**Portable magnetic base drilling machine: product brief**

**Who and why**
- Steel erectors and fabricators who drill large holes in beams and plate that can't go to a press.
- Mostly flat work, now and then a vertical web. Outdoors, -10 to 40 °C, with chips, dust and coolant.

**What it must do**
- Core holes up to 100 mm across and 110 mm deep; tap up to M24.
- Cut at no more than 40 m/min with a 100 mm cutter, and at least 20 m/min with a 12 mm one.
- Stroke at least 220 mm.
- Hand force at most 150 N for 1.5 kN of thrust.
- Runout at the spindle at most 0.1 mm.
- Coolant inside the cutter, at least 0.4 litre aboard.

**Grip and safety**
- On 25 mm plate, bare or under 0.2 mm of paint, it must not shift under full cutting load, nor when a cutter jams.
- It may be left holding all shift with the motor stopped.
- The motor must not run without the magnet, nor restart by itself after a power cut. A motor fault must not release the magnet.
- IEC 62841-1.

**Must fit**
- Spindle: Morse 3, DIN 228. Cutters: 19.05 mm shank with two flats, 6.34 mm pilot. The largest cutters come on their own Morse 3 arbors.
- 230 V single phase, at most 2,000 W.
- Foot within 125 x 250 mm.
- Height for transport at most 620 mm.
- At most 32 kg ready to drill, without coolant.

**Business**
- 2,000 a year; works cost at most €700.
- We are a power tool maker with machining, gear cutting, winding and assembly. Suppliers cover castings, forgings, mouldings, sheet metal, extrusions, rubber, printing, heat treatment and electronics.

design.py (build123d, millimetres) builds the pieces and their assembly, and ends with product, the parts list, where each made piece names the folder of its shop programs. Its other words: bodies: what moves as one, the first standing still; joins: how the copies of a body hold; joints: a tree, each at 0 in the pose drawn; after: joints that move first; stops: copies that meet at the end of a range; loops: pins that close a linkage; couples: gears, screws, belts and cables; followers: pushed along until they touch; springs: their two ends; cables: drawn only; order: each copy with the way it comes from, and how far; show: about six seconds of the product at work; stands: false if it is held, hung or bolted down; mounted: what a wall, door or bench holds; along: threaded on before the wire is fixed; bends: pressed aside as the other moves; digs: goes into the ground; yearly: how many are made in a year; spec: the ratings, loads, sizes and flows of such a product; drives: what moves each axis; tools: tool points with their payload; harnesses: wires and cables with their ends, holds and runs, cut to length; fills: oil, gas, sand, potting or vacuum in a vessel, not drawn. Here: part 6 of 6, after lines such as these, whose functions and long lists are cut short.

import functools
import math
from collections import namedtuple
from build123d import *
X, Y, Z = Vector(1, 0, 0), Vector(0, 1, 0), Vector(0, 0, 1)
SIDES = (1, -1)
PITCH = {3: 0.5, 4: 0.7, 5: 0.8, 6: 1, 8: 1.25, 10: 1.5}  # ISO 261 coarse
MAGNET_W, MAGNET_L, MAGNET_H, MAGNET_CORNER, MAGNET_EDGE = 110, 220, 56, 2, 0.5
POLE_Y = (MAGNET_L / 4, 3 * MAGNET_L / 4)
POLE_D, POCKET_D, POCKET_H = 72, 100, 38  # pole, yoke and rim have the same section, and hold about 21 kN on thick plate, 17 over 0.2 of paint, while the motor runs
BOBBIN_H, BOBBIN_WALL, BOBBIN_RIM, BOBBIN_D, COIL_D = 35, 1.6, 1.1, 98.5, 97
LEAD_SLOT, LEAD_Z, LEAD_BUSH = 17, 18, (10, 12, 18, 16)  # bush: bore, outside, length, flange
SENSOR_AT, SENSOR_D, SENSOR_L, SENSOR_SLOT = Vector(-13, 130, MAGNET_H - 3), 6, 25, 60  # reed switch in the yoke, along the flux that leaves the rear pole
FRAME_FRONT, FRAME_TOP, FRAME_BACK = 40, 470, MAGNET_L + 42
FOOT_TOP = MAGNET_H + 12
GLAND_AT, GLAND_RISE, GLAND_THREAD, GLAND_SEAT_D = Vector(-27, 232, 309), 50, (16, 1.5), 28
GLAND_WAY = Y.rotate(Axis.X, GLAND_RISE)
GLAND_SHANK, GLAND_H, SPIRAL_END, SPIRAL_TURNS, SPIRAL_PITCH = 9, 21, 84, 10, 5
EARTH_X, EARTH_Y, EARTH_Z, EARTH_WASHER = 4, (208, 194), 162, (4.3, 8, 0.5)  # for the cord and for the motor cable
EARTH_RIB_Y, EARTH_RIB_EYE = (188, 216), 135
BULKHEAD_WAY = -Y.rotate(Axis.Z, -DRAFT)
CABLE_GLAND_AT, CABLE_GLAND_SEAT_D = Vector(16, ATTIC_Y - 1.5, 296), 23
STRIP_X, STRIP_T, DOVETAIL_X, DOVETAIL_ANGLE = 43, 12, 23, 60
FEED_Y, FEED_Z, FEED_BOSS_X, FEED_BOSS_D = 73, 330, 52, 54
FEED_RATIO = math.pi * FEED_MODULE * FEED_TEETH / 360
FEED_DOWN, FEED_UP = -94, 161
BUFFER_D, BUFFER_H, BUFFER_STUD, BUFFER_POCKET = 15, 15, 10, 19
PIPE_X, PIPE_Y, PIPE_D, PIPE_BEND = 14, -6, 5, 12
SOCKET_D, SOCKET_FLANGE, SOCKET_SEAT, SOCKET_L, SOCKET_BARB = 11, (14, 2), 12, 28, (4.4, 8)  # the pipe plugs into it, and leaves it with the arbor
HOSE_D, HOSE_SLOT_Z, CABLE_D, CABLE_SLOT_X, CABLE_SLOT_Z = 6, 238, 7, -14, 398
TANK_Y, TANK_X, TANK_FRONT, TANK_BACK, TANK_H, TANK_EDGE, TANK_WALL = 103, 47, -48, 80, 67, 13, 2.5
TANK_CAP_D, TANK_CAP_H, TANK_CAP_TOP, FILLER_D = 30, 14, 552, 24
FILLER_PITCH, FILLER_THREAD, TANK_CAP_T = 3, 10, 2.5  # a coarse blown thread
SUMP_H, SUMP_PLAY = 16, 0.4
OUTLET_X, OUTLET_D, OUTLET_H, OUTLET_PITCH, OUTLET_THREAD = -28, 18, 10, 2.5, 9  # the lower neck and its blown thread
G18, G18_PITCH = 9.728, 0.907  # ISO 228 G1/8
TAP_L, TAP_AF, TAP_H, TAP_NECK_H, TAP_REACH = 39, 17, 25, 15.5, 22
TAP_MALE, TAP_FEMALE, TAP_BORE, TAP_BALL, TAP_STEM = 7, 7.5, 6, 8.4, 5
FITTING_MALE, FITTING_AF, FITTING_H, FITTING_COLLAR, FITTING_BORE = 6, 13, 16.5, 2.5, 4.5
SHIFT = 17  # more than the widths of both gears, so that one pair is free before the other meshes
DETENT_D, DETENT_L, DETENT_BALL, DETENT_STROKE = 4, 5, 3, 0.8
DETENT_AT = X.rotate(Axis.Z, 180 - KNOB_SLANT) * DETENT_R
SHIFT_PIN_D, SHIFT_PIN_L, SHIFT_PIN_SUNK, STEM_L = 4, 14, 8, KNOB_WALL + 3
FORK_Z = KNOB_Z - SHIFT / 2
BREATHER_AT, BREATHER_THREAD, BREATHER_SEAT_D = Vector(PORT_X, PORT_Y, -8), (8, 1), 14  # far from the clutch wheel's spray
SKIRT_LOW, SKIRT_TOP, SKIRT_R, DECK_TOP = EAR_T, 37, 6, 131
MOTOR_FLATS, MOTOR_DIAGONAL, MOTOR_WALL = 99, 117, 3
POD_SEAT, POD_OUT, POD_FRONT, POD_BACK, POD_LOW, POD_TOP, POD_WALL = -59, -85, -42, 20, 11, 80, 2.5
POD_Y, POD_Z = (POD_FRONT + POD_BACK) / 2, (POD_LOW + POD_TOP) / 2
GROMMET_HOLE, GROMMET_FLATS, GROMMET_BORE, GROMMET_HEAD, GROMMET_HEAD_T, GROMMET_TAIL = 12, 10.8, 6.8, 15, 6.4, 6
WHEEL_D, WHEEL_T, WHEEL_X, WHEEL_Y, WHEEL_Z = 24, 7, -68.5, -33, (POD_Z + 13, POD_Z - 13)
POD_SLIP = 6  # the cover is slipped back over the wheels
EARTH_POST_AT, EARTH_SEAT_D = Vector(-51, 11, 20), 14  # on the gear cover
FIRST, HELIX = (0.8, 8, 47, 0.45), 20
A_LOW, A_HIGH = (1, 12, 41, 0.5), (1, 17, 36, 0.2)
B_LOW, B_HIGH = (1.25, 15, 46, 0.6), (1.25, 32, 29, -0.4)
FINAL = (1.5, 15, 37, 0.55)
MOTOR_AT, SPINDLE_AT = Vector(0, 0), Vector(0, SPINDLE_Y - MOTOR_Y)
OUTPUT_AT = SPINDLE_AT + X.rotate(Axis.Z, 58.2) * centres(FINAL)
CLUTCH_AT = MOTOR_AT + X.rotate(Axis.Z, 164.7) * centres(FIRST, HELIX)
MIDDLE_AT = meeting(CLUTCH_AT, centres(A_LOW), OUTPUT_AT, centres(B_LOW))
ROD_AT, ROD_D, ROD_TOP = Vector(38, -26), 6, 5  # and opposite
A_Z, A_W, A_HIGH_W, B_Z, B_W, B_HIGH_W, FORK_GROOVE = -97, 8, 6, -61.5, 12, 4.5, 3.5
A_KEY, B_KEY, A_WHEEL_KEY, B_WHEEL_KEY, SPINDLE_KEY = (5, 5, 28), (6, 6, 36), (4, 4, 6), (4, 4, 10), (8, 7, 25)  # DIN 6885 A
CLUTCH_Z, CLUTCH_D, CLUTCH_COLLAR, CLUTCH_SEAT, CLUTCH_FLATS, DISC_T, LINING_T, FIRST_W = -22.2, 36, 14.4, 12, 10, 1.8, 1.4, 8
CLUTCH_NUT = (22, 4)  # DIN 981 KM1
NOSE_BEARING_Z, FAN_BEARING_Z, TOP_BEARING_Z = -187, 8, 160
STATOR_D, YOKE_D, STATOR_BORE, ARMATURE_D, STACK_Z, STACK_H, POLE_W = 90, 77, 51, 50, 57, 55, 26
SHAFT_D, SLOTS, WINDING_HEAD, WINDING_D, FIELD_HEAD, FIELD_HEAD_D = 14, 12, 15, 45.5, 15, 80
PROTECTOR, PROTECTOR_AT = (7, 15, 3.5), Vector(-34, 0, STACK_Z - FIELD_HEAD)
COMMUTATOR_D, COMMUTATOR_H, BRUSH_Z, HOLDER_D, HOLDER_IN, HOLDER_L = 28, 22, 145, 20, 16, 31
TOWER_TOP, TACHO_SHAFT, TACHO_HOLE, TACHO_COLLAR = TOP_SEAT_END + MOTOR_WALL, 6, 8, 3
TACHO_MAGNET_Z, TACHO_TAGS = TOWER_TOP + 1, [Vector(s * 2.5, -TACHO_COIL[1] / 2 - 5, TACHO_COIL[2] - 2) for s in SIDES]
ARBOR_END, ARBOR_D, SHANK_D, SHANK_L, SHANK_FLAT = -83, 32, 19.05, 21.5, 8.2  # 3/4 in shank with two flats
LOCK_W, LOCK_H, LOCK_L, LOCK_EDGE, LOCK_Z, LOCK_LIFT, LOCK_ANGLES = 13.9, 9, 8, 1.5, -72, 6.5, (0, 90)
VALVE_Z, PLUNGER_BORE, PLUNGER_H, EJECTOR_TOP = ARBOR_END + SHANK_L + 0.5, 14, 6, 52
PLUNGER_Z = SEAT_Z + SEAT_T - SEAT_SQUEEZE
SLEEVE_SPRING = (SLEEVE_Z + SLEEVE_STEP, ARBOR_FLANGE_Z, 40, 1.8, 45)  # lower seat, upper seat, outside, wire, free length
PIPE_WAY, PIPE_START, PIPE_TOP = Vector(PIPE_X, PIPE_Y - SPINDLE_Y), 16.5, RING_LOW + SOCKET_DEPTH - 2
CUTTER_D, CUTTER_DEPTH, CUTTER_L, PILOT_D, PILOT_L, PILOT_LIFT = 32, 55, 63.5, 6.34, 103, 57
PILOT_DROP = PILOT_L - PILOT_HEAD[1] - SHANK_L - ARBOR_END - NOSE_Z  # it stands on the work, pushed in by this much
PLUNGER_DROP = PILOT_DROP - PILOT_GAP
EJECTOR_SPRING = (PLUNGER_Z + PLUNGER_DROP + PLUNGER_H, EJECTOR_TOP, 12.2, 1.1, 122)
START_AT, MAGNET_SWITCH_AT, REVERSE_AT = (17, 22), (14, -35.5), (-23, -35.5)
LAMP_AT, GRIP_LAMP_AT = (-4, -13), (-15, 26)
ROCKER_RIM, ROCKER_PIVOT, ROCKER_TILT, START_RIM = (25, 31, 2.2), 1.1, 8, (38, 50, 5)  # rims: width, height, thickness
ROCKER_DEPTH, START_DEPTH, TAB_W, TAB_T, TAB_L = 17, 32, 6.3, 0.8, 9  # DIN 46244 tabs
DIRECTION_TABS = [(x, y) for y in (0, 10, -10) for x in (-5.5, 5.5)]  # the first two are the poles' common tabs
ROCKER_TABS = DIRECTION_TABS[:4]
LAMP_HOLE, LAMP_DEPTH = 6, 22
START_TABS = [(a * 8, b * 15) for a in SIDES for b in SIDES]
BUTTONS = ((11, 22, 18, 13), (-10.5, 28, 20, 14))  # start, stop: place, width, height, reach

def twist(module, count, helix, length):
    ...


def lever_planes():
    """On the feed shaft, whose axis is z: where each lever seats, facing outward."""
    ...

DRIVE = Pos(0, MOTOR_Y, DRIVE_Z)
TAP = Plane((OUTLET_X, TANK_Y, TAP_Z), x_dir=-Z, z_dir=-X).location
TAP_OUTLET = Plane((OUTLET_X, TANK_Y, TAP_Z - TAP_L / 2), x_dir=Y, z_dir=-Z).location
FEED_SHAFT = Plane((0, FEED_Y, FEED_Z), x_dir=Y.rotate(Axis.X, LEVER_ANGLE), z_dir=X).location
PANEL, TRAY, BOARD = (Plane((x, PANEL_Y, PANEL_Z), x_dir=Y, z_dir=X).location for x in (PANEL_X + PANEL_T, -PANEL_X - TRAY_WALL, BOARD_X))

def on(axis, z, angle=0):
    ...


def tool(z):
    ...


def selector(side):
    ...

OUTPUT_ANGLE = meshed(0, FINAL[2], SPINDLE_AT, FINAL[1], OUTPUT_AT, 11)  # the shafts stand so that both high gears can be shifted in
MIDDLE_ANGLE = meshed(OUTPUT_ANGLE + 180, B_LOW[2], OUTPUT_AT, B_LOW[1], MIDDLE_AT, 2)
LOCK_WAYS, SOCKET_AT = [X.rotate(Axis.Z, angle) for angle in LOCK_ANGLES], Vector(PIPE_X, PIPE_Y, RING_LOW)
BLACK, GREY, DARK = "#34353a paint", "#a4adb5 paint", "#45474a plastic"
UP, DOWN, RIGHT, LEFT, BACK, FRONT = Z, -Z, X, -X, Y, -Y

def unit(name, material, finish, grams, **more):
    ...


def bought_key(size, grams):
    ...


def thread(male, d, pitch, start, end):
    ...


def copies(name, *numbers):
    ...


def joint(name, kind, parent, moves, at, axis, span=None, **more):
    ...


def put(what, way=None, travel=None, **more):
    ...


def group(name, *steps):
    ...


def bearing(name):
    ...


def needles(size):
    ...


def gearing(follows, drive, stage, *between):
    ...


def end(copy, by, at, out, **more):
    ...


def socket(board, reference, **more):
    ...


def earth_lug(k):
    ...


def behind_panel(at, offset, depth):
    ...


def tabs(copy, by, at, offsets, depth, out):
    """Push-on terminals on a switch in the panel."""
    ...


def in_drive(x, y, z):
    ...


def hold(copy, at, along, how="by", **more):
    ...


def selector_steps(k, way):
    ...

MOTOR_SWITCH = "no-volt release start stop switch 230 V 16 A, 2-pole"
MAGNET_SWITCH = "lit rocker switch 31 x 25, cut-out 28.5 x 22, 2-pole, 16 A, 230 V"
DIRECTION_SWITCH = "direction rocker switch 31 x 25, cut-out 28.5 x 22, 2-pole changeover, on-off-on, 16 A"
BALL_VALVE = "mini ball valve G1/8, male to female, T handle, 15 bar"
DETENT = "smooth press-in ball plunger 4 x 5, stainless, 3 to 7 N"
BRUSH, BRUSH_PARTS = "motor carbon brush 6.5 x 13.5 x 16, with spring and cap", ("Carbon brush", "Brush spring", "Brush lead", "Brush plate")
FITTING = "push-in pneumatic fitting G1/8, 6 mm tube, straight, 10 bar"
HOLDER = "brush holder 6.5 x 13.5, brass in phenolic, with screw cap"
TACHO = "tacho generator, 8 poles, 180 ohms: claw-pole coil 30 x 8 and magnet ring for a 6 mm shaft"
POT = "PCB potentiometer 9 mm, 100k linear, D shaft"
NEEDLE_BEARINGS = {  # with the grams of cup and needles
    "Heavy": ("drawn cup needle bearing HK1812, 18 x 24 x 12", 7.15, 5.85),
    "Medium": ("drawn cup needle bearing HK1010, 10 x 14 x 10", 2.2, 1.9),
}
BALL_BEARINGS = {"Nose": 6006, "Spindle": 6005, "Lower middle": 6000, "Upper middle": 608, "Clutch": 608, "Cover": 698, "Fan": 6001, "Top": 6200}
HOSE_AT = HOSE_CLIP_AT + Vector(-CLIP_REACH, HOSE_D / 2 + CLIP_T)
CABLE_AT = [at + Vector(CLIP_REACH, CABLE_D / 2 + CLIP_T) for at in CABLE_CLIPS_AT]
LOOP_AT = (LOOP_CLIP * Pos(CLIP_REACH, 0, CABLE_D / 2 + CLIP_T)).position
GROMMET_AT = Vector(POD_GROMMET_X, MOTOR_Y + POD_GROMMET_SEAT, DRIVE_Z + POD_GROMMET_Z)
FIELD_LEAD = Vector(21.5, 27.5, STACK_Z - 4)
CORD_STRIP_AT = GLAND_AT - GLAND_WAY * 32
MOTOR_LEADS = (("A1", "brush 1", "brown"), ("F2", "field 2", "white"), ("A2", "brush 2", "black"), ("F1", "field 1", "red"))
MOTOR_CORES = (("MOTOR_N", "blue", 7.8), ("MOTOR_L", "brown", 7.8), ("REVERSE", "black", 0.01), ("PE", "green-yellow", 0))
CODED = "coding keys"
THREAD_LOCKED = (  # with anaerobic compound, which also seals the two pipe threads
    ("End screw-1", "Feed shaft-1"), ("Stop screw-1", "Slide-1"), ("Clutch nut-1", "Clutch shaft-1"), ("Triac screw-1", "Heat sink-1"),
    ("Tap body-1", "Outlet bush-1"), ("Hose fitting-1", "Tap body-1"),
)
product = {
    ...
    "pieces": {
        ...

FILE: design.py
        "Buffer": unit("rubber stop buffer 15 x 15, one stud M4 x 10, nbr", "rubber", "black rubber", 6, threads=[thread(True, 4, PITCH[4], Z * 0, Z * -BUFFER_STUD)]),
        "Earth lock washer": unit("serrated lock washer DIN 6798 A M4", "spring steel", "zinc steel", 0.15),
        "Hub bush": unit("sintered bronze bush 25 x 32 x 25", "sintered bronze", "bronze", 52),
        "End bush": unit("sintered bronze bush 18 x 24 x 18", "sintered bronze", "bronze", 23),
        "Clutch bush": unit("sintered bronze bush 12 x 18 x 10", "sintered bronze", "bronze", 9.5),
        **{f"{size} needle cup": unit(name, "case-hardened sheet steel", "bright steel", grams) for size, (name, grams, _) in NEEDLE_BEARINGS.items()},

        **{f"{size} needle cage": unit(name, "bearing steel 100Cr6", "bright steel", grams) for size, (name, _, grams) in NEEDLE_BEARINGS.items()},
        "Heavy thrust washer": unit("shim ring DIN 988 18 x 25 x 1", "spring steel", "steel", 1.85),
        "Medium thrust washer": unit("shim ring DIN 988 10 x 16 x 1", "spring steel", "steel", 1),
        "Spindle seal": unit("rotary shaft seal 28 x 40 x 5, type A, nbr", "rubber", "black rubber", 7),
        "Motor seal": unit("rotary shaft seal 12 x 22 x 7, type A, fkm", "rubber FKM", "black rubber", 4),
        "Selector circlip": unit("crescent circlip for a shaft of 25, groove 23.9 x 1.3", "spring steel", "blackened steel", 1.2),
        "Gear circlip": unit("shaft circlip DIN 471 25 x 1.2, groove 23.9 x 1.3", "spring steel", "blackened steel", 1.8),
        "Ring circlip": unit("shaft circlip DIN 471 28 x 1.5, groove 26.6 x 1.6", "spring steel", "blackened steel", 2.7),
        "Nose circlip": unit("shaft circlip DIN 471 30 x 1.5, groove 28.6 x 1.6", "spring steel", "blackened steel", 3.2),
        "Sleeve circlip": unit("shaft circlip DIN 471 32 x 1.5, groove 30.3 x 1.6", "spring steel", "blackened steel", 3.5),
        "Neck circlip": unit("bore circlip DIN 472 55 x 2, groove 58 x 2.15", "spring steel", "blackened steel", 9.5),
        "Valve circlip": unit("stainless bore circlip DIN 472 19 x 1", "stainless spring steel 301", "stainless steel", 0.8),
        "Spindle key": bought_key(SPINDLE_KEY, 10.2),
        "Range key": bought_key(B_KEY, 9.8),
        "Range wheel key": bought_key(B_WHEEL_KEY, 1.15),
        "Split key": bought_key(A_KEY, 5.3),
        "Split wheel key": bought_key(A_WHEEL_KEY, 0.65),
        "Disc spring": unit("disc spring DIN 2093, 28 x 12.2 x 1.25, free height 2.1, 2090 N", "spring steel", "blackened steel", 4.9),
        "Clutch nut": unit("slotted lock nut DIN 981 KM1, M12 x 1, 22 x 4", "steel C45", "bright steel", 7, threads=[thread(False, CLUTCH_SEAT, 1, Z * 0, Z * CLUTCH_NUT[1])]),
        "Detent body": unit(DETENT, "stainless steel 304", "stainless steel", 0.2),
        "Detent ball": unit(DETENT, "hardened steel", "bright steel", 0.1),
        "Oil plug": unit("screw plug DIN908 M10x1, steel, hexagon socket 5", "mild steel S235", "zinc steel", 7.3, threads=[thread(True, 10, 1, -Z, Z * -8)]),
        "Breather": unit("gearbox breather plug M8 x 1, with splash baffle, oil-tight membrane and seal", "brass", "nickel", 7, threads=[thread(True, *BREATHER_THREAD, Z * 0, Z * -7)]),
        "Plug ring": unit("sealing ring DIN 7603 A 10 x 13.5 x 1, copper", "copper", "copper", 0.5),
        "Outlet seal": unit("flat rubber sealing washer 10 x 18 x 3, nbr", "rubber NBR", "black rubber", 0.7),
        "Commutator": unit("commutator, 24 bars, 28 x 12 x 22", "copper", "copper", 60),
        "Brush holder": unit(HOLDER, "bakelite", "black plastic", 16, threads=[thread(False, 17, 1, Z * 40, Z * (HOLDER_IN + HOLDER_L))]),
        "Brush cap": unit(HOLDER, "bakelite", "black plastic", 2, threads=[thread(True, 17, 1, Z * 0, Z * 7)]),
        "Carbon brush": unit(BRUSH, "carbon graphite", "black", 2.32),
        "Brush spring": unit(BRUSH, "spring steel", "steel", 0.35, flexible=True),
        "Brush lead": unit(BRUSH, "copper rope", "copper", 0.19),
        "Brush plate": unit(BRUSH, "brass", "brass", 0.58),
        "Potentiometer": unit(POT, "pbt", "black plastic", 2),
        "Potentiometer shaft": unit(POT, "pom", "black plastic", 0.5),
        "Triac": unit("triac BTA16-600SW, TO-220 with insulated tab, 16 A 600 V", "epoxy", "black plastic", 2),
        "Triac spacer": unit("round spacer 3.2 x 6 x 4, steatite", "steatite", "white", 0.2),
        "Thermal switch": unit("bimetal winding protector 130 C, 250 V 10 A, normally closed, sleeved, with leads", "pbt", "white plastic", 1.5),
        "Tacho magnet": unit(TACHO, "plastic-bonded ferrite", "black", 3.7),
        "Tacho coil": unit(TACHO, "steel", "zinc steel", 16),
        "Bearing boot": unit("rubber boot for a motor bearing of 30, seat 32 x 11, nbr", "rubber NBR", "black rubber", 2),
        "Hose clip": unit("nylon P-clip 6 mm, M3", "pa6", "black plastic", 0.5),
        "Cable clip": unit("nylon P-clip 7 mm, M3", "pa6", "black plastic", 0.6),
        "Pod grommet": unit("short strain relief bushing, 12.4 long, hole 12 x 10.8, round cord 6.8", "pa6", "black plastic", 1.4),
        "Motor switch": unit(MOTOR_SWITCH, "pa66", DARK, 70),
        "Start button": unit(MOTOR_SWITCH, "pa66", "#1fa878 plastic", 3),
        "Stop button": unit(MOTOR_SWITCH, "pa66", "#dc5a5a plastic", 4),
        "Magnet switch": unit(MAGNET_SWITCH, "pa66", "black plastic", 11),
        "Magnet rocker": unit(MAGNET_SWITCH, "pc", "#dc2a3a plastic", 3.6),
        "Direction switch": unit(DIRECTION_SWITCH, "pa66", "black plastic", 12),
        "Direction rocker": unit(DIRECTION_SWITCH, "pa66", "black plastic", 3.6),
        "Magnet lamp": unit("snap-in indicator lamp for a 6 mm hole, green, 230 V AC/DC 2 mA, class II front, with leads", "pa66", "#35483c plastic", 1),
        "Holding force lamp": unit("snap-in indicator lamp 12 x 5, green, 230 V AC/DC 2 mA, class II front, with leads", "pc", "#3a4440 plastic", 2),
        "Cord gland": unit("cable gland M16 x 1.5 with spiral bend guard, cable 4.5 to 10 mm, nylon", "pa6", "black plastic", 12, threads=[thread(True, *GLAND_THREAD, Z * 0, Z * -GLAND_SHANK)]),
        "Cable gland": unit("cable gland M16 x 1.5, cable 4.5 to 10 mm, nylon", "pa6", "black plastic", 6, threads=[thread(True, *GLAND_THREAD, Z * 0, Z * -GLAND_SHANK)]),
        "Tap body": unit(BALL_VALVE, "brass", "nickel", 45, threads=[thread(True, G18, G18_PITCH, X * (-TAP_L / 2), X * (TAP_MALE - TAP_L / 2)), thread(False, G18, G18_PITCH, X * (TAP_L / 2), X * (TAP_L / 2 - TAP_FEMALE))]),
        "Tap handle": unit(BALL_VALVE, "aluminium", "black paint", 6),
        "Hose fitting": unit(FITTING, "brass", "nickel", 14.1, threads=[thread(True, G18, G18_PITCH, Z * 0, Z * -FITTING_MALE)]),
        "Fitting collar": unit(FITTING, "pom", "black plastic", 0.26),
        "Cutter": unit("annular cutter HSS 32 x 55, 19.05 shank with two flats", "high-speed steel M2", "bright steel", 190),  # bored for the 6.34 pilot
    },
    # Three small motions have no joint: the lock pins slide out 1.4 under the lifted sleeve, the brushes slide in as they wear,
    # and the clutch wheel slips between its washers from 6.2 N m (set by torque on the bench, run in and oiled; friction about 0.11); needle cages run at about half their shafts' speed
    "bodies": {
        "stand": [],
        "head": [
            "Slide-1", "Rack-1", "Rack pin-1", *copies("Rack washer", 3), *copies("Rack screw", 3), "Stop screw-1", "Hose clip-1", *copies("Cable clip", 2), *copies("Clip screw", 3),
            "Clamp screw-1", "Slide cover-1", *copies("Slide cover screw", 2),
            "Gearcase-1", *copies("Plug ring", 2), *copies("Oil plug", 2), "Breather-1", *copies("Neck circlip", 2), "Spindle seal-1", "Motor seal-1",
            *(f"{name} bearing outer-1" for name in BALL_BEARINGS), *(f"{size} needle cup-1" for size in NEEDLE_BEARINGS), "Bearing O-ring-1",
            *copies("Fork rod", 2), *copies("Case dowel", 2), "Gasket-1", "Gear cover-1", *copies("Case screw", 4), *copies("Ear washer", 2), *copies("Ear bolt", 2),
            "Motor housing-1", "Bearing boot-1", "Stator core-1", *copies("Stator end plate", 2), *copies("Pole liner", 4), *copies("Field coil", 2), "Thermal switch-1",
            *copies("Stator screw", 2), "Air guide-1", "Earth lock washer-3", "Earth screw-3",
            *copies("Brush holder", 2), *copies("Holder screw", 2), *(copy for part in BRUSH_PARTS for copy in copies(part, 2)), *copies("Brush cap", 2),
            "Tacho coil-1", "Cap base-1", "Motor cap-1", *copies("Motor cap screw", 2),
            "Speed board-1", *copies("Potentiometer", 2), "Triac spacer-1", "Triac-1", "Heat sink-1", "Triac screw-1", "Pod cover-1", "Pod grommet-1", *copies("Pod screw", 2),
            "Coolant ring-1", *copies("Coolant O-ring", 2), "Coolant pipe-1", "Pipe socket-1", "Socket O-ring-1",
        ],
        "capstan": ["Feed shaft-1", "End washer-1", "End screw-1", *copies("Lever", 3), *copies("Grip", 3)],
        "spindle": [
            "Spindle-1", "Nose bearing inner-1", "Nose circlip-1", "Spindle bearing inner-1", *copies("Spindle key", 2), "Spindle gear-1", "Gear circlip-1",
            "Arbor-1", *copies("Lock pin", 2), "Sleeve spring-1", "Sleeve circlip-1", "Ring circlip-1", "Ejector spring-1", "Valve seat-1", "Valve washer-1", "Valve circlip-1", "Cutter-1",
        ],
        "output shaft": ["Output shaft-1", "Range key-1", "Heavy needle cage-1", "Heavy thrust washer-1", "Medium needle cage-1", "Medium thrust washer-1"],
        "range gears": ["Range gear-1", "Range wheel key-1", "Range wheel-1"],
        "middle shaft": ["Middle shaft-1", "Split key-1", "Lower middle bearing inner-1", "Upper middle bearing inner-1"],
        "split gears": ["Split gear-1", "Split wheel key-1", "Split wheel-1"],
        "clutch shaft": [
            "Clutch shaft-1", "Clutch bearing inner-1", *copies("Clutch disc", 2), *copies("Friction washer", 2), "Clutch wheel-1",
            "Clutch bush-1", *copies("Disc spring", 2), "Clutch nut-1", "Cover bearing inner-1",
        ],
        "armature": [
            "Armature shaft-1", "Shaft sleeve-1", "Armature core-1", *copies("End star", 2), *copies("Slot liner", SLOTS), *copies("Slot wedge", SLOTS), "Armature winding-1",
            "Commutator-1", "Fan-1", "Fan bearing inner-1", "Top bearing inner-1", "Tacho magnet-1",
        ],
        **{f"{name} knob": [f"{piece}-{k}" for piece in ("Selector knob", "Shift pin", "Selector O-ring", "Selector circlip", "Detent body")] for k, name in ((1, "range"), (2, "split"))},
        "range detent": ["Detent ball-1"],
        "split detent": ["Detent ball-2"],
        "range fork": ["Range fork-1"],
        "split fork": ["Split fork-1"],
        "sleeve": ["Arbor sleeve-1"],
        "pilot": ["Pilot pin-1"],
        "plunger": ["Plunger-1"],
        "speed wheel": ["Speed wheel-1", "Potentiometer shaft-1"],
        "torque wheel": ["Torque wheel-1", "Potentiometer shaft-2"],
        "start button": ["Start button-1"],
        "stop button": ["Stop button-1"],
        "magnet rocker": ["Magnet rocker-1"],
        "direction rocker": ["Direction rocker-1"],
        "fitting collar": ["Fitting collar-1"],
        "tap handle": ["Tap handle-1"],
        "tank cap": ["Tank cap-1"],
    },
    "joins": [
        *([f"Magnet coil-{k}", f"Bobbin-{k}", "glue"] for k in (1, 2)),
        *(["Potting-1", other, "glue"] for other in ("Magnet body-1", *copies("Bobbin", 2))),
        *([part, "Stator core-1", "glue"] for part in (*copies("Stator end plate", 2), *copies("Pole liner", 4))),
        *([f"Field coil-{(k + 1) // 2}", f"Pole liner-{k}", "glue"] for k in range(1, 5)),
        *([f"{part}-{k}", f"Selector knob-{k}", how] for k in (1, 2) for part, how in (("Shift pin", "press"), ("Detent body", "press"), ("Selector circlip", "snap"))),
        *([f"{clip} circlip-1", seat, "snap"] for clip, seat in (("Nose", "Spindle-1"), ("Gear", "Spindle-1"), ("Sleeve", "Arbor-1"), ("Ring", "Arbor-1"), ("Valve", "Arbor-1"))),
        *([clip, "Gearcase-1", "snap"] for clip in copies("Neck circlip", 2)),
        *([part, "Armature core-1", "glue"] for part in ("Shaft sleeve-1", *copies("End star", 2), *copies("Slot liner", SLOTS))),
        *([part, "Armature winding-1", "glue"] for part in (*copies("Slot liner", SLOTS), *copies("Slot wedge", SLOTS))),
        ["Armature winding-1", "Commutator-1", "solder"],  # the wires are fused under the commutator's hooks
        ["Thermal switch-1", "Field coil-2", "glue"],
        *([part, "Speed board-1", "solder"] for part in ("Triac-1", *copies("Potentiometer", 2))),
        ["Coolant pipe-1", "Coolant ring-1", "glue"],
        ["Holding force sensor-1", "Magnet body-1", "glue"],
        *([screw, seat, "glue"] for screw, seat in THREAD_LOCKED),
        ["Tank-1", "Frame-1", "snap"],
        ["Pod grommet-1", "Motor housing-1", "snap"],
        ["Bearing boot-1", "Top bearing outer-1", "snap"],
        *([part, "Switch panel-1", "snap"] for part in ("Motor switch-1", "Magnet switch-1", "Direction switch-1", "Magnet lamp-1", "Holding force lamp-1")),
        *([part, seat, "press"] for seat, parts in {
            "Frame-1": ["Hub bush-1", "End bush-1"],
            "Magnet body-1": ["Lead bush-1"],
            "Slide-1": ["Rack pin-1", "Pipe socket-1"],
            "Gearcase-1": ["Spindle seal-1", "Nose bearing outer-1", "Spindle bearing outer-1", "Heavy needle cup-1", *copies("Fork rod", 2), *copies("Case dowel", 2)],
            "Gear cover-1": ["Motor seal-1", "Medium needle cup-1"],
            "Bearing O-ring-1": ["Fan bearing outer-1"],
            "Spindle-1": ["Nose bearing inner-1", "Spindle bearing inner-1", *copies("Spindle key", 2), "Arbor-1"],  # the arbor holds by its Morse taper, and a drift frees it
            "Output shaft-1": ["Range key-1"],
            "Middle shaft-1": ["Split key-1", "Lower middle bearing inner-1", "Upper middle bearing inner-1"],
            "Clutch shaft-1": ["Clutch bearing inner-1", "Cover bearing inner-1", "Clutch bush-1"],
            "Range gear-1": ["Range wheel key-1", "Range wheel-1"],
            "Split gear-1": ["Split wheel key-1", "Split wheel-1"],
            "Armature shaft-1": ["Shaft sleeve-1", "Commutator-1", "Fan-1", "Fan bearing inner-1", "Top bearing inner-1", "Tacho magnet-1"],
            "Motor housing-1": ["Bearing boot-1", "Air guide-1", "Tacho coil-1", *copies("Brush holder", 2)],
            "Potentiometer shaft-1": ["Speed wheel-1"],
            "Potentiometer shaft-2": ["Torque wheel-1"],
        }.items() for part in parts),
    ],
    "joints": [
        joint("feed", "slide", "stand", "head", (0, FRAME_FRONT + STRIP_T / 2, FEED_Z), UP, (FEED_DOWN, FEED_UP), holds_by=["Gib strip-1", "Slide-1"]),
        joint("capstan", "hinge", "stand", "capstan", FEED_SHAFT, LEFT),
        joint("spindle", "hinge", "head", "spindle", on(SPINDLE_AT, NOSE_BEARING_Z), DOWN),
        joint("output shaft", "hinge", "head", "output shaft", on(OUTPUT_AT, B_Z), DOWN),
        joint("middle shaft", "hinge", "head", "middle shaft", on(MIDDLE_AT, B_Z), DOWN),
        joint("clutch shaft", "hinge", "head", "clutch shaft", on(CLUTCH_AT, B_Z), DOWN),
        joint("armature", "hinge", "head", "armature", on(MOTOR_AT, STACK_Z), DOWN),
        joint("range selector", "hinge", "head", "range knob", selector(1), RIGHT, (0, 180), holds_by=["Detent ball-1", "Gearcase-1"]),
        joint("split selector", "hinge", "head", "split knob", selector(-1), LEFT, (0, 180), holds_by=["Detent ball-2", "Gearcase-1"]),
        joint("range detent", "slide", "range knob", "range detent", selector(1) * Pos(DETENT_AT), RIGHT, (0, DETENT_STROKE)),
        joint("split detent", "slide", "split knob", "split detent", selector(-1) * Pos(DETENT_AT), LEFT, (0, DETENT_STROKE)),
        joint("range fork", "slide", "head", "range fork", on(ROD_AT, FORK_Z), UP, (0, SHIFT)),
        joint("split fork", "slide", "head", "split fork", on(-ROD_AT, FORK_Z), UP, (0, SHIFT)),
        joint("range shift", "slide", "output shaft", "range gears", on(OUTPUT_AT, B_Z), UP, (0, SHIFT)),
        joint("split shift", "slide", "middle shaft", "split gears", on(MIDDLE_AT, A_Z), UP, (0, SHIFT)),
        joint("sleeve", "slide", "spindle", "sleeve", tool(LOCK_Z), UP, (0, LOCK_LIFT)),
        joint("pilot", "slide", "spindle", "pilot", tool(ARBOR_END), UP, (-PILOT_DROP, PILOT_LIFT), holds_by="load"),
        joint("plunger", "slide", "spindle", "plunger", tool(PLUNGER_Z + PLUNGER_DROP), UP, (-PLUNGER_DROP, PILOT_LIFT)),
        joint("speed", "hinge", "head", "speed wheel", DRIVE * Pos(WHEEL_X, WHEEL_Y, WHEEL_Z[0]), LEFT, (-270, 0), holds_by=["Potentiometer-1", "Potentiometer shaft-1"]),
        joint("torque", "hinge", "head", "torque wheel", DRIVE * Pos(WHEEL_X, WHEEL_Y, WHEEL_Z[1]), LEFT, (-270, 0), holds_by=["Potentiometer-2", "Potentiometer shaft-2"]),
        joint("start", "slide", "stand", "start button", PANEL * Pos(*START_AT) * Pos(0, BUTTONS[0][0]), LEFT, (0, 3)),
        joint("stop", "slide", "stand", "stop button", PANEL * Pos(*START_AT) * Pos(0, BUTTONS[1][0]), LEFT, (0, 3)),
        joint("magnet", "hinge", "stand", "magnet rocker", PANEL * Pos(*MAGNET_SWITCH_AT, ROCKER_PIVOT), FRONT, (0, 2 * ROCKER_TILT), holds_by=["Magnet switch-1", "Magnet rocker-1"]),
        joint("direction", "hinge", "stand", "direction rocker", PANEL * Pos(*REVERSE_AT, ROCKER_PIVOT), FRONT, (0, 2 * ROCKER_TILT), holds_by=["Direction switch-1", "Direction rocker-1"]),
        joint("tap", "hinge", "stand", "tap handle", TAP, RIGHT, (0, 90), holds_by=["Tap body-1", "Tap handle-1"]),
        joint("hose release", "slide", "stand", "fitting collar", TAP_OUTLET * Pos(0, 0, FITTING_H), UP, (0, 1)),
        joint("tank cap", "screw", "stand", "tank cap", (0, TANK_Y, TANK_CAP_TOP - TANK_CAP_H / 2), UP, (0, 360 * (TANK_CAP_H - TANK_CAP_T) / FILLER_PITCH), pitch=FILLER_PITCH, comes_out=True),
    ],
    "stops": [
        {"joint": "feed", "at": FEED_DOWN, "between": ["Slide-1", "Magnet body-1"]},
        {"joint": "feed", "at": FEED_UP, "between": ["Stop screw-1", "Frame-1"]},
        {"joint": "sleeve", "at": 0, "between": ["Arbor sleeve-1", "Sleeve circlip-1"]},
        {"joint": "sleeve", "at": LOCK_LIFT, "between": ["Arbor sleeve-1", "Arbor-1"]},
        {"joint": "pilot", "at": -PILOT_DROP, "between": ["Pilot pin-1", "Cutter-1"]},
    ],
    "bends": [["Buffer-1", "Rack-1"]],
    "loops": [
        {"type": "slot", "between": [f"{name} fork", f"{name} knob"], "at": list((selector(s) * Pos(SHIFT / 2, 0, -STEM_L - 3)).position), "axis": list(X), "along": list(Y)}
        for name, s in (("range", 1), ("split", -1))
    ],
    # Only first gear is coupled. Shifted up, the split gear meshes with the clutch shaft at 17 : 36, and the range gear with the middle gear at 32 : 29
    "couples": [
        {"follows": "capstan", "drive": "feed", "ratio": 1 / FEED_RATIO, "between": ["Feed shaft-1", "Rack-1"]},
        gearing("output shaft", "spindle", FINAL, "Output shaft-1", "Spindle gear-1"),
        gearing("middle shaft", "output shaft", B_LOW, "Middle shaft-1", "Range wheel-1"),
        gearing("clutch shaft", "middle shaft", A_LOW, "Clutch shaft-1", "Split wheel-1"),
        gearing("armature", "clutch shaft", FIRST, "Armature shaft-1", "Clutch wheel-1"),
    ],
    "followers": [
        {"joint": "range detent", "between": ["Detent ball-1", "Gearcase-1"], "toward": -1},
        {"joint": "split detent", "between": ["Detent ball-2", "Gearcase-1"], "toward": -1},
        {"joint": "range shift", "between": ["Range gear-1", "Range fork-1"], "toward": -1},
        {"joint": "split shift", "between": ["Split gear-1", "Split fork-1"], "toward": -1},
        {"joint": "plunger", "between": ["Plunger-1", "Pilot pin-1"], "toward": -1},
    ],
    "springs": [
        {"copy": "Sleeve spring-1", "from": ["sleeve", list(tool(SLEEVE_SPRING[0]).position)], "to": ["spindle", list(tool(SLEEVE_SPRING[1]).position)]},
        {"copy": "Ejector spring-1", "from": ["plunger", list(tool(EJECTOR_SPRING[0]).position)], "to": ["spindle", list(tool(EJECTOR_SPRING[1]).position)]},
    ],
    # The motor gives 0.68 N m at 16,700 rpm; the four ratios of 151.8, 94.1, 44.9 and 27.8 give 110, 177, 372 and 600 rpm.
    # These are first gear's figures; the peak is where the clutch slips.
    "drives": [{"joint": "spindle", "by": ["Stator core-1", "Armature core-1"], "rated": 95, "peak": 150, "speed": 660, "brake": False}],
    "tools": [{"on": "Arbor-1", "at": list(tool(ARBOR_END).position), "payload_kg": 2.5}],  # a cutter of 100 x 110, which takes the loose 31.75 arbor in this one's place
    "stands": False,
    "mounted": ["Magnet body-1"],  # it stands on its sole, and is held only while the magnet is on
    "digs": ["Cutter-1", "Pilot pin-1"],  # into the steel that it stands on
    "fills": [{"in": "Gearcase-1", "of": "mineral oil", "litres": 0.51}],  # up to the level plug; the middle gear dips, and throws it to the clutch, the motor's pinion and the bearings in the cover
    # Supply: 230 V, 8.3 A by the cord, 3 x 1.5 mm2, to J1 of the magnet board; earth to a screw of its own in the frame. The red rocker (J2) switches both poles.
    # Magnet: a 1 A fuse and the bridge feed both coils in series (J5). At rest they get one half wave, 0.25 A and 25 W, which they bear for good.
    # The motor switch adds the other half wave: 200 V DC, 0.47 A when warm, 96 W and 1,360 ampere-turns a pole, for the motor's short duty.
    # The current enters each coil by its start, so both poles have the same polarity; their flux returns through the work and the rim.
    # Lamps (J6): the coils' voltage lights the magnet lamp, and the holding force lamp too once the reed sensor in the yoke (J7) closes.
    # Motor: it has a 10 A fuse of its own, so the magnet holds on if that blows.
    # The magnet's current holds the relay that feeds the no-volt start and stop switch (J3), so the motor stops if the magnet fails.
    # That feed passes one pole of the black rocker, whose middle position drops the switch out: the motor can't be reversed under power.
    # The motor cable (J4), 4 x 1 mm2, takes 7.8 A on to the speed board, whose triac feeds field coils and brushes;
    # its third core works the reversing relay from the black rocker (J3), and its fourth earths the gear cover.
    # The thermal switch lies between the two field coils, and breaks the motor's current itself.
    # The tacho on the armature reports the speed (J3 of the speed board); when that signal fails, the board stays off until the next start.
    # Coolant: from the tank by gravity through tap, hose and pipe to the ring on the arbor.
    "harnesses": [
        {
            "name": "Mains cord",
            "after": "@board tray",
            "ends": {
                "mains": {"by": "open", "at": list(GLAND_AT + GLAND_WAY * 100), "out": list(-GLAND_WAY)},  # the cord goes on for 3.5 m to a moulded earthed plug
                "jacket": {"by": "strip", "at": list(CORD_STRIP_AT), "along": list(-GLAND_WAY)},
                "board": socket("Magnet", "J1", fitted_in_place=True, keyed=CODED),
                "earth": earth_lug(1),
            },
            "holds": {"gland": hold("Cord gland-1", GLAND_AT + GLAND_WAY * 12, -GLAND_WAY)},
            "runs": [["mains", 88, "gland", 44, "jacket"], ["jacket", 62, [-8, 199, 268], "board"], ["jacket", 145, [-8, 216, 262], [0, 226, 215], "earth"]],
            "cables": [{"kind": "3x1.5 cable", "from": "mains", "to": "jacket", "cores": [["L", "1", "1", "brown", 8.3], ["N", "2", "2", "blue", 8.3], ["PE", "3", "3", "green-yellow", 0]]}],
            "wires": [["L", "jacket.1", "board.1", "1.5 mm2 brown", 8.3], ["N", "jacket.2", "board.2", "1.5 mm2 blue", 8.3], ["PE", "jacket.3", "earth.1", "1.5 mm2 green-yellow"]],
        },
        {
            "name": "Magnet leads",
            "after": "@coil 2",
            "ends": {
                **{f"coil {k}": end(f"Magnet coil-{k}", "lead", Vector(0, y, LEAD_Z) + way * COIL_D / 2, way, row=list(X), pitch=4) for k, y, way in zip((1, 2), POLE_Y, (BACK, FRONT))},
                "sensor": end("Holding force sensor-1", "lead", SENSOR_AT + Y * SENSOR_L / 2, BACK, row=list(X), pitch=2),
                "coils": socket("Magnet", "J5", after="@board tray", fitted_in_place=True, keyed=CODED),
                "reed": socket("Magnet", "J7", after="@board tray", fitted_in_place=True, keyed=CODED),
            },
            "holds": {
                "bush": {"at": [0, MAGNET_L / 2, POCKET_H - 8], "along": list(UP)},
                "foot": {"at": [0, 165, FOOT_TOP + 4], "along": list(BACK)},
                "tie": hold("Frame-1", (0, EARTH_RIB_Y[0] - 2.5, EARTH_RIB_EYE), UP, "tie", after="@board tray"),
            },
            "runs": [
                ["coil 1", 16, "bush"], ["coil 2", 16, "bush"], ["sensor", 36, "foot"], {"via": ["bush", 91, [0, 114, 66], "foot", 70, "tie"], "cover": "sleeve"},
                ["tie", 120, [-10, 190, 155], [-12, 208, 172], [-10, 216, 205], "coils"], ["tie", 80, [-10, 190, 155], "reed"],
            ],
            "wires": [
                ["COIL_PLUS", "coils.1", "coil 1.1", "AWG22 red PTFE", 0.6], ["COIL_LINK", "coils.2", "coil 1.2", "AWG22 black PTFE", 0.6],
                ["COIL_LINK", "coils.3", "coil 2.2", "AWG22 red PTFE", 0.6], ["SENSE", "coils.4", "coil 2.1", "AWG22 black PTFE", 0.6],
                ["GRIP", "reed.1", "sensor.1", "AWG24 white PTFE", 0.01], ["SENSE", "reed.2", "sensor.2", "AWG24 white PTFE", 0.01],
            ],
        },
        {
            "name": "Magnet switch leads",
            "after": "@board tray",
            "ends": {"board": socket("Magnet", "J2", keyed=CODED), "switch": tabs("Magnet switch-1", "spade", MAGNET_SWITCH_AT, ROCKER_TABS, ROCKER_DEPTH, LEFT)},
            "runs": [["board", 110, [5, 158, 222], [-2, 175, 195], "switch"]],
            "wires": [
                [net, f"board.{k}", f"switch.{tab}", f"1.5 mm2 {colour} silicone", 8.3]
                for k, (net, tab, colour) in enumerate((("L_ON", 3, "brown"), ("L", 1, "brown"), ("N", 2, "blue"), ("N_ON", 4, "blue")), 1)
            ],
        },
        {
            "name": "Motor switch leads",
            "after": "@board tray",
            "ends": {
                "board": socket("Magnet", "J3"),
                "live": tabs("Motor switch-1", "flag", START_AT, START_TABS[2:], START_DEPTH, FRONT),
                "neutral": tabs("Motor switch-1", "flag", START_AT, START_TABS[:2], START_DEPTH, BACK),
                "direction": tabs("Direction switch-1", "spade", REVERSE_AT, DIRECTION_TABS[:5], ROCKER_DEPTH, LEFT),
            },
            "holds": {"fork": {"at": [-4, 152, 186], "along": list(UP)}},
            "runs": [["board", 85, [0, 175, 155], "fork"], ["fork", 75, "live"], ["fork", 28, "direction"], ["board", 110, [0, 205, 202], [8, 224, 218], "neutral"]],
            "wires": [
                ["L_START", "board.1", "direction.3", "1 mm2 brown silicone", 7.8], ["L_START", "board.1", "direction.5", "1 mm2 brown silicone", 7.8],
                ["L_READY", "direction.1", "live.2", "1 mm2 brown silicone", 7.8], ["N_ON", "board.2", "neutral.2", "1 mm2 blue silicone", 7.8],
                ["MOTOR_N", "board.3", "neutral.1", "1 mm2 blue silicone", 7.8], ["MOTOR_L", "board.4", "live.1", "1 mm2 brown silicone", 7.8],
                ["MOTOR_L", "board.5", "direction.2", "1 mm2 brown silicone", 0.01], ["REVERSE", "board.6", "direction.4", "1 mm2 black silicone", 0.01],
            ],
        },
        {
            "name": "Lamp leads",
            "after": "@board tray",
            "ends": {
                "board": socket("Magnet", "J6", keyed=CODED),
                "magnet": end("Magnet lamp-1", "lead", behind_panel(LAMP_AT, (0, 0), LAMP_DEPTH), LEFT, row=list(Y), pitch=2),
                "force": end("Holding force lamp-1", "lead", behind_panel(GRIP_LAMP_AT, (0, 0), LAMP_DEPTH), LEFT, row=list(Y), pitch=2),
            },
            "runs": [["board", 122, [-5, 215, 200], [22, 208, 200], [18, 182, 198], "magnet"], ["board", 130, [-5, 185, 205], [18, 152, 205], "force"]],
            "wires": [
                [net, f"board.{k}", to, f"AWG24 {colour} PTFE", 0.01]
                for k, (net, to, colour) in enumerate((("SENSE", "magnet.1", "black"), ("COIL_PLUS", "magnet.2", "red"), ("COIL_PLUS", "force.2", "red"), ("GRIP", "force.1", "black")), 1)
            ],
        },
        {
            "name": "Motor cable",
            "after": "Clip screw-4",  # gland and bulkhead clip are closed through the open front; the slide's lower clip as it enters the guide, the upper with the head up
            "ends": {
                "frame": socket("Magnet", "J4", after="@board tray", fitted_in_place=True),
                "frame earth": earth_lug(2),
                "frame jacket": {"by": "strip", "at": list(CABLE_GLAND_AT + Y * (GLAND_SHANK + 2)), "along": list(BACK)},
                "pod jacket": {"by": "strip", "at": list(GROMMET_AT - Y * GROMMET_TAIL), "along": list(FRONT), "body": "head"},
                "pod": socket("Speed", "J1", by="screw", after="@speed board"),
                "pod earth": end("Earth screw-3", "ring M4", in_drive(*(EARTH_POST_AT - X * EARTH_WASHER[2])), UP, row=list(LEFT), after="Earth screw-3"),
            },
            "holds": {
                "gland": hold("Cable gland-1", CABLE_GLAND_AT - Y * 12, FRONT), "loop": hold("Cable clip-3", LOOP_AT, DOWN),
                **{f"clip {k}": hold(f"Cable clip-{k}", at, UP, after="@slide") for k, at in enumerate(CABLE_AT, 1)}, "grommet": hold("Pod grommet-1", GROMMET_AT, FRONT, after="Pod grommet-1"),
            },
            "runs": [
                ["frame jacket", 23, "gland", 55, "loop", 310, [18, 126, 205], [2, 92, 155], [CABLE_SLOT_X, 57, 205], "clip 1"],
                ["clip 1", 92, "clip 2", 150, [-14, 38, 400], [-42, 19, 421], "grommet", GROMMET_TAIL, "pod jacket"],
                ["frame jacket", 150, [8, 193, 275], [-6, 182, 235], [-2, 172, 185], "frame"], ["frame jacket", 140, [8, 193, 275], [-6, 188, 225], "frame earth"],
                ["pod jacket", 12, "pod"], ["pod jacket", 60, in_drive(POD_SEAT - 10, 4, POD_Z + 5), in_drive(POD_SEAT - 6, 13, POD_Z + 1), in_drive(POD_SEAT + 2, 14.5, POD_Z - 2), "pod earth"],
            ],
            "cables": [{"kind": "4x1 grey cable", "from": "frame jacket", "to": "pod jacket", "cores": [[net, str(k), str(k), colour, amps] for k, (net, colour, amps) in enumerate(MOTOR_CORES, 1)]}],
            "wires": [
                [net, f"{side} jacket.{k}", f"{side} earth.1" if net == "PE" else f"{side}.{pins[k - 1]}", f"1 mm2 {colour}", amps]
                for side, pins in (("frame", (1, 2, 3)), ("pod", (3, 1, 2))) for k, (net, colour, amps) in enumerate(MOTOR_CORES, 1)
            ],
        },
        {
            "name": "Motor leads",
            "after": "Brush holder-2",
            "ends": {
                "board": socket("Speed", "J2", out=list(RIGHT)),
                "field 1": end("Field coil-1", "lead", in_drive(FIELD_LEAD.X, -FIELD_LEAD.Y, FIELD_LEAD.Z), FRONT, after="Field coil-1"),
                "field 2": end("Field coil-2", "lead", in_drive(-FIELD_LEAD.X, -FIELD_LEAD.Y, FIELD_LEAD.Z), FRONT, after="Field coil-1"),
                "brush 1": end("Brush holder-1", "solder", in_drive(44.5, 0, BRUSH_Z + HOLDER_D / 2), UP),
                "brush 2": end("Brush holder-2", "solder", in_drive(-44.5, 0, BRUSH_Z + HOLDER_D / 2), UP),
            },
            "holds": {"deck": {"at": in_drive(-22, -26, DECK_TOP + 2), "along": list(UP), "body": "head"}},
            "runs": [
                ["board", 110, in_drive(-38, -24, STACK_Z - 10), in_drive(-24, -32, STACK_Z - 10), in_drive(0, -39, FIELD_LEAD.Z - 2), "field 1"], ["board", 70, "field 2"],
                ["board", 125, in_drive(-32, -37, STACK_Z - 7), in_drive(-30, -38.7, STACK_Z + 10), in_drive(-35, -35, STACK_Z + STACK_H), "deck"],
                ["deck", 110, in_drive(0, -33, BRUSH_Z + 10), in_drive(35, -12, BRUSH_Z + 28), "brush 1"], ["deck", 75, in_drive(-28, -12, BRUSH_Z + 25), "brush 2"],
            ],
            "wires": [[net, f"board.{k}", f"{to}.1", f"AWG18 {colour} silicone", 7.8] for k, (net, to, colour) in enumerate(MOTOR_LEADS, 1)],
        },
        {
            "name": "Field link",
            "after": "Thermal switch-1",
            "ends": {
                **{f"field {k}": end(f"Field coil-{k}", "lead", in_drive(s * FIELD_LEAD.X, FIELD_LEAD.Y, FIELD_LEAD.Z), BACK) for k, s in enumerate(SIDES, 1)},
                "switch": end("Thermal switch-1", "lead", in_drive(*(PROTECTOR_AT + Vector(0, PROTECTOR[1], -PROTECTOR[2]) / 2)), BACK, row=list(LEFT), pitch=3),
            },
            "runs": [["switch", 85, in_drive(-22, 28, PROTECTOR_AT.Z), in_drive(5, 39, FIELD_LEAD.Z - 3), "field 1"], ["switch", 45, in_drive(-22, 32, PROTECTOR_AT.Z + 2), "field 2"]],
            "wires": [[f"FIELD_{k}", f"field {k}.1", f"switch.{k}", "AWG18 white silicone", 7.8] for k in (1, 2)],
        },
        {
            "name": "Tacho leads",
            "after": "Brush holder-2",
            "ends": {
                "board": socket("Speed", "J3", out=list(RIGHT)),
                "tacho": end("Tacho coil-1", "solder", in_drive(0, TACHO_TAGS[0].Y, TOWER_TOP + TACHO_TAGS[0].Z), FRONT, row=list(X), pitch=2 * TACHO_TAGS[0].X, after="Tacho coil-1"),
            },
            "holds": {"deck": {"by": "glue", "on": "Motor housing-1", "at": in_drive(0, -40, DECK_TOP - MOTOR_WALL / 2), "along": list(UP)}},
            "runs": [["board", 125, in_drive(-28, -40, STACK_Z - 5), in_drive(-27, -40, STACK_Z + STACK_H), "deck", 62, in_drive(0, -40, TOP_BEARING_Z), "tacho"]],
            "wires": [[net, f"board.{k}", f"tacho.{k}", "AWG26 white PTFE", 0.01] for k, net in enumerate(("VSS", "PICKUP"), 1)],
        },
        {
            "name": "Coolant hose",
            "after": "Clip screw-1",  # it is clipped to the slide on the bench, and plugged into the tap as the tank goes on
            "ends": {
                "tap": end("Hose fitting-1", "fitting", (TAP_OUTLET * Pos(0, 0, FITTING_H + FITTING_COLLAR)).position, DOWN),
                "pipe": end("Pipe socket-1", "fitting", SOCKET_AT + Z * (SOCKET_L + SOCKET_BARB[1]), UP),
            },
            "holds": {"clip": hold("Hose clip-1", HOSE_AT, UP)},
            "runs": [["tap", 378, [OUTLET_X, TANK_Y, 165], [-8, 80, 128], [PIPE_X, 57, 165], "clip", 110, [PIPE_X, 25, 246], "pipe"]],
            "cables": [{"kind": "clear PU hose 6x4", "d": HOSE_D, "from": "tap", "to": "pipe"}],
        },
    ],
    "order": [
        put("Magnet body-1"), put(["Lead bush-1", "Holding force sensor-1", "Buffer-1"], UP, 25),
        *(step for k in (1, 2) for step in (group(f"coil {k}", put(f"Bobbin-{k}"), put(f"Magnet coil-{k}", in_place="wound")), put(f"@coil {k}", DOWN, 50))),
        put("Potting-1", in_place="poured"),

        group(
            "frame",
            put("Frame-1"), put("Hub bush-1", RIGHT, 35), put("End bush-1", LEFT, 30), put("Cord gland-1", GLAND_WAY, 20), put(copies("Earth lock washer", 2), RIGHT, 65), put(copies("Earth screw", 2), RIGHT, 65),
            put("Cable gland-1", FRONT, 150), put("Cable clip-3", BULKHEAD_WAY, 100), put("Clip screw-4", BULKHEAD_WAY, 100),
            put(["Guide strip-1", "Gib strip-1"], FRONT, 60), put(copies("Strip screw", 10), FRONT, 30),
            group(
                "slide",
                put("Slide-1"), put("Rack-1", BACK, 20), put([*copies("Rack washer", 3), "Rack pin-1"], FRONT, 35), put(copies("Rack screw", 3), FRONT, 35),
                put("Pipe socket-1", DOWN, 45), put("Socket O-ring-1", DOWN, 15),
                put(["Stop screw-1", "Hose clip-1", *copies("Cable clip", 2)], BACK, 20), put(copies("Clip screw", 3), BACK, 20),
            ),
            # The gib's own screws stay slack until the side screws have set it; the slide is then run along, and they are tightened through its hole
            put("@slide", DOWN, 470), put(copies("Gib screw", 4), RIGHT, 15), put(copies("Gib nut", 4), RIGHT, 10),
        ),
        put("@frame", UP, 20),
        *(put(f"{part}-{k}", path=[[0, 0, 27], [-s * 10, 0, 0], [0, -90, 0]]) for k, s in enumerate(SIDES, 1) for part in ("Foot washer", "Foot bolt")),
        put(copies("Foot washer", 3, 4), UP, 10), put(copies("Foot bolt", 3, 4), UP, 27),
        put("Feed shaft-1", RIGHT, 120), put("End washer-1", LEFT, 10), put("End screw-1", LEFT, 20),
        *(step for k, seat in enumerate(lever_planes(), 1) for way in [Plane(FEED_SHAFT * seat.location).z_dir] for step in (put(f"Lever-{k}", way, 20), put(f"Grip-{k}", way, 35))),
        group(
            "drive",
            put("Gearcase-1"), put("Spindle seal-1", UP, 130), put("Neck circlip-1", DOWN, 30),
            group("spindle", put("Spindle-1"), put(bearing("Nose"), UP, 130), put("Nose circlip-1", UP, 120)),
            put("@spindle", DOWN, 130), put("Neck circlip-2", DOWN, 50), put(bearing("Spindle"), UP, 120),
            put(needles("Heavy"), UP, 120), put("Heavy thrust washer-1", UP, 110),
            *(put(f"Spindle key-{k}", path=[[8 * s, 0, 0], [0, 0, 110]]) for k, s in enumerate(SIDES, 1)),
            group(
                "gear set",
                put("Middle shaft-1"), put("Split key-1", X.rotate(Axis.Z, MIDDLE_ANGLE), 10),
                group("split gears", put("Split gear-1"), put("Split wheel key-1", -X.rotate(Axis.Z, MIDDLE_ANGLE), 10), put("Split wheel-1", DOWN, 15)), put("@split gears", DOWN, 40),
                put(bearing("Lower middle"), DOWN, 15), put(bearing("Upper middle"), UP, 15),
                group(
                    "output shaft",
                    put("Output shaft-1"), put("Range key-1", X.rotate(Axis.Z, OUTPUT_ANGLE), 10),
                    group("range gears", put("Range gear-1"), put("Range wheel key-1", -X.rotate(Axis.Z, OUTPUT_ANGLE), 10), put("Range wheel-1", DOWN, 15)), put("@range gears", UP, 80),
                ),
                put("@output shaft", (OUTPUT_AT - MIDDLE_AT).normalized(), 30),
                group(
                    "clutch",
                    put("Clutch shaft-1"),
                    *(put(part, UP, 40) for part in ("Disc spring-1", "Clutch disc-1", "Clutch bush-1", "Friction washer-1", "Clutch wheel-1", "Friction washer-2", "Clutch disc-2", "Disc spring-2", "Clutch nut-1")),
                    put(bearing("Clutch"), DOWN, 15), put(bearing("Cover"), UP, 15),
                ),
                put("Range fork-1", (ROD_AT - OUTPUT_AT).normalized(), 30), put("Split fork-1", (-ROD_AT - MIDDLE_AT).normalized(), 40),
                put("@clutch", path=[list((CLUTCH_AT - MIDDLE_AT).normalized() * 8), [0, -40, 0]]), put("Spindle gear-1", (SPINDLE_AT - OUTPUT_AT).normalized(), 30),
            ),
            put("@gear set", UP, 120), put("Gear circlip-1", path=[[0, 0, 5], [0, -12, 0], [0, 0, 80]]), put(copies("Fork rod", 2), UP, 120),
            *selector_steps(1, RIGHT), *selector_steps(2, LEFT),
            put("Medium thrust washer-1", UP, 20), put(copies("Case dowel", 2), UP, 15), put("Gasket-1", UP, 20),
            group("gear cover", put("Gear cover-1"), put("Motor seal-1", DOWN, 15), put(needles("Medium"), DOWN, 15), put("Bearing O-ring-1", UP, 15)),
            put("@gear cover", UP, 20),
            group(
                "armature",
                put("Armature shaft-1"), put("Shaft sleeve-1", UP, 150), put("Armature core-1", UP, 130), put("End star-1", DOWN, 85), put("End star-2", UP, 75),
                put(copies("Slot liner", SLOTS), UP, 65), put("Commutator-1", UP, 50), put("Armature winding-1", in_place="wound"), put(copies("Slot wedge", SLOTS), UP, 80),
                put("Fan-1", DOWN, 60), put(bearing("Fan"), DOWN, 45), put(bearing("Top"), UP, 25), put("Bearing boot-1", UP, 25),
            ),
            put("@armature", UP, 45, lead=360 / twist(*FIRST[:2], HELIX, 1), at=list(DRIVE.position)),
            group(
                "motor housing",
                put("Motor housing-1"),
                group(
                    "stator",
                    put("Stator core-1"), put("Stator end plate-1", DOWN, 10), put("Stator end plate-2", UP, 10), put(copies("Pole liner", 4), UP, 65),
                    put(copies("Field coil", 2), in_place="wound"), put("Thermal switch-1", DOWN, 10),
                ),
                put("@stator", DOWN, 125), put(copies("Stator screw", 2), DOWN, 125), put("Air guide-1", DOWN, 50),
                put("Brush holder-1", RIGHT, 35), put("Brush holder-2", LEFT, 35), put(copies("Holder screw", 2), UP, 20),
            ),
            put("@motor housing", UP, 180), put(copies("Case screw", 4), DOWN, 50), put(["Tacho magnet-1", "Tacho coil-1"], UP, 15),
            *(put([f"{part}-{k}" for part in parts], way, 40) for k, way in ((1, RIGHT), (2, LEFT)) for parts in (BRUSH_PARTS, ["Brush cap"])),
            put("Cap base-1", UP, 60), put("Motor cap-1", UP, 60), put("Motor cap screw-1", RIGHT, 25), put("Motor cap screw-2", LEFT, 25),
            put("Breather-1", BACK, 15), put("Plug ring-1", DOWN, 10), put("Oil plug-1", DOWN, 15), put("Plug ring-2", BACK, 10), put("Oil plug-2", BACK, 15),
        ),
        put("@drive", path=[[0, 0, 60], [0, -150, 0]]), put(copies("Ear washer", 2), UP, 10), put(copies("Ear bolt", 2), UP, 30), put("Clamp screw-1", FRONT, 55),
        put("Slide cover-1", UP, 180), put(copies("Slide cover screw", 2), FRONT, 12), put("Earth lock washer-3", LEFT, 20), put("Earth screw-3", LEFT, 20),
        group(
            "speed board",
            put("Speed board-1"), *(put([f"Potentiometer-{k}", f"Potentiometer shaft-{k}"], LEFT, 10) for k in (1, 2)),
            *(put(part, RIGHT, 10) for part in ("Triac spacer-1", "Triac-1", "Heat sink-1")), put("Triac screw-1", LEFT, 15), put(["Speed wheel-1", "Torque wheel-1"], LEFT, 15),
        ),
        put("@speed board", LEFT, 30), put("Pod grommet-1", BACK, 15),
        put("Pod cover-1", path=[[0, -POD_SLIP, 0], [-30, 0, 0]]), put(copies("Pod screw", 2), LEFT, 40),
        group("board tray", put("Board tray-1"), put("Magnet board-1", RIGHT, 30), put(copies("Board screw", 4), RIGHT, 35)),
        put("@board tray", LEFT, 45), put("Side plate-1", LEFT, 10), put(copies("Panel screw", 5, 8), LEFT, 15),
        group(
            "panel",
            put("Switch panel-1"), put(["Motor switch-1", "Start button-1", "Stop button-1"], RIGHT, 50), put(["Magnet switch-1", "Magnet rocker-1"], RIGHT, 35),
            put(["Direction switch-1", "Direction rocker-1"], RIGHT, 35), put(["Holding force lamp-1", "Magnet lamp-1"], RIGHT, 20),
        ),
        put("@panel", RIGHT, 55), put(copies("Panel screw", 4), RIGHT, 15),
        group(
            "arbor",
            put("Arbor-1"), put("Ejector spring-1", DOWN, 130), *(put(part, DOWN, 45) for part in ("Plunger-1", "Valve seat-1", "Valve washer-1", "Valve circlip-1")),
            put("Sleeve spring-1", DOWN, 55), *(put(f"Lock pin-{k}", way, 20) for k, way in enumerate(LOCK_WAYS, 1)), put("Arbor sleeve-1", DOWN, 60), put("Sleeve circlip-1", DOWN, 10),
            group("coolant ring", put("Coolant ring-1"), put("Coolant O-ring-1", UP, 10), put("Coolant O-ring-2", DOWN, 10), put("Coolant pipe-1", PIPE_WAY.normalized(), 10)),
            put("@coolant ring", UP, 130), put("Ring circlip-1", UP, 110),
        ),
        put("@arbor", DOWN, 100),
        group("tank", put("Tank-1"), put("Outlet seal-1", DOWN, 10), put("Outlet bush-1", DOWN, 15), put(["Tap body-1", "Tap handle-1"], DOWN, 15), put(["Hose fitting-1", "Fitting collar-1"], DOWN, 15)),
        put("@tank", path=[[0, 0, 100]]), put("Tank cap-1", UP, 20),
        put("Cutter guard-1", FRONT, 30), put(copies("Guard screw", 2), RIGHT, 15), put(copies("Guard screw", 3, 4), LEFT, 15),
        group("cutter", put("Cutter-1"), put("Pilot pin-1", UP, 105)),
        # With the sleeve lifted, the shank's chamfer pushes the pins out
        put("@cutter", DOWN, 30, aside={"Arbor sleeve-1": [0, 0, LOCK_LIFT], **{f"Lock pin-{k}": list(way * 1.4) for k, way in enumerate(LOCK_WAYS, 1)}}),
    ],
    "show": [
        {"move": {"magnet": 2 * ROCKER_TILT, "feed": FEED_UP, "pilot": -PILOT_DROP, "speed": -180}, "seconds": 1.6},
        {"move": {"start": 3}, "seconds": 0.2},
        {"move": {"start": 0, "feed": PILOT_DROP, "spindle": 780}, "seconds": 1.3, "steady": True},
        {"move": {"feed": -40, "pilot": 40, "spindle": 1800}, "seconds": 1.7, "steady": True},
        {"move": {"feed": 0, "pilot": 0, "spindle": 2280}, "seconds": 0.8, "steady": True},
        {"move": {"stop": 3, "spindle": 2340}, "seconds": 0.2},
    ],
    "spec": {
        "size": [249, None, 564],
        "grams": 28500,
        "volts": 230,
        "watts": 1800,
        "work": [{"drive": "capstan", "by": "hand", "out": "feed", "travel": FEED_UP - FEED_DOWN, "newtons": 1500}],
        "loads": [{"joint": "spindle", "newton_metres": 95}, {"on": "Spindle-1", "newtons": 2500, "way": list(UP), "at": list(tool(0).position)}],
        "flows": [{
            "of": "water", "bar": 0.05, "in": [OUTLET_X, TANK_Y, FRAME_TOP - SUMP_H], "out": list(tool(VALVE_Z + 0.5).position + X * 6),
            "open": {"tap": 0}, "shut": {"tap": 90}, "bore": 0.4,
        }],
        "mates": [["Spindle-1", "MT3 socket"], ["Arbor-1", "MT3 shank"]],
    },
}
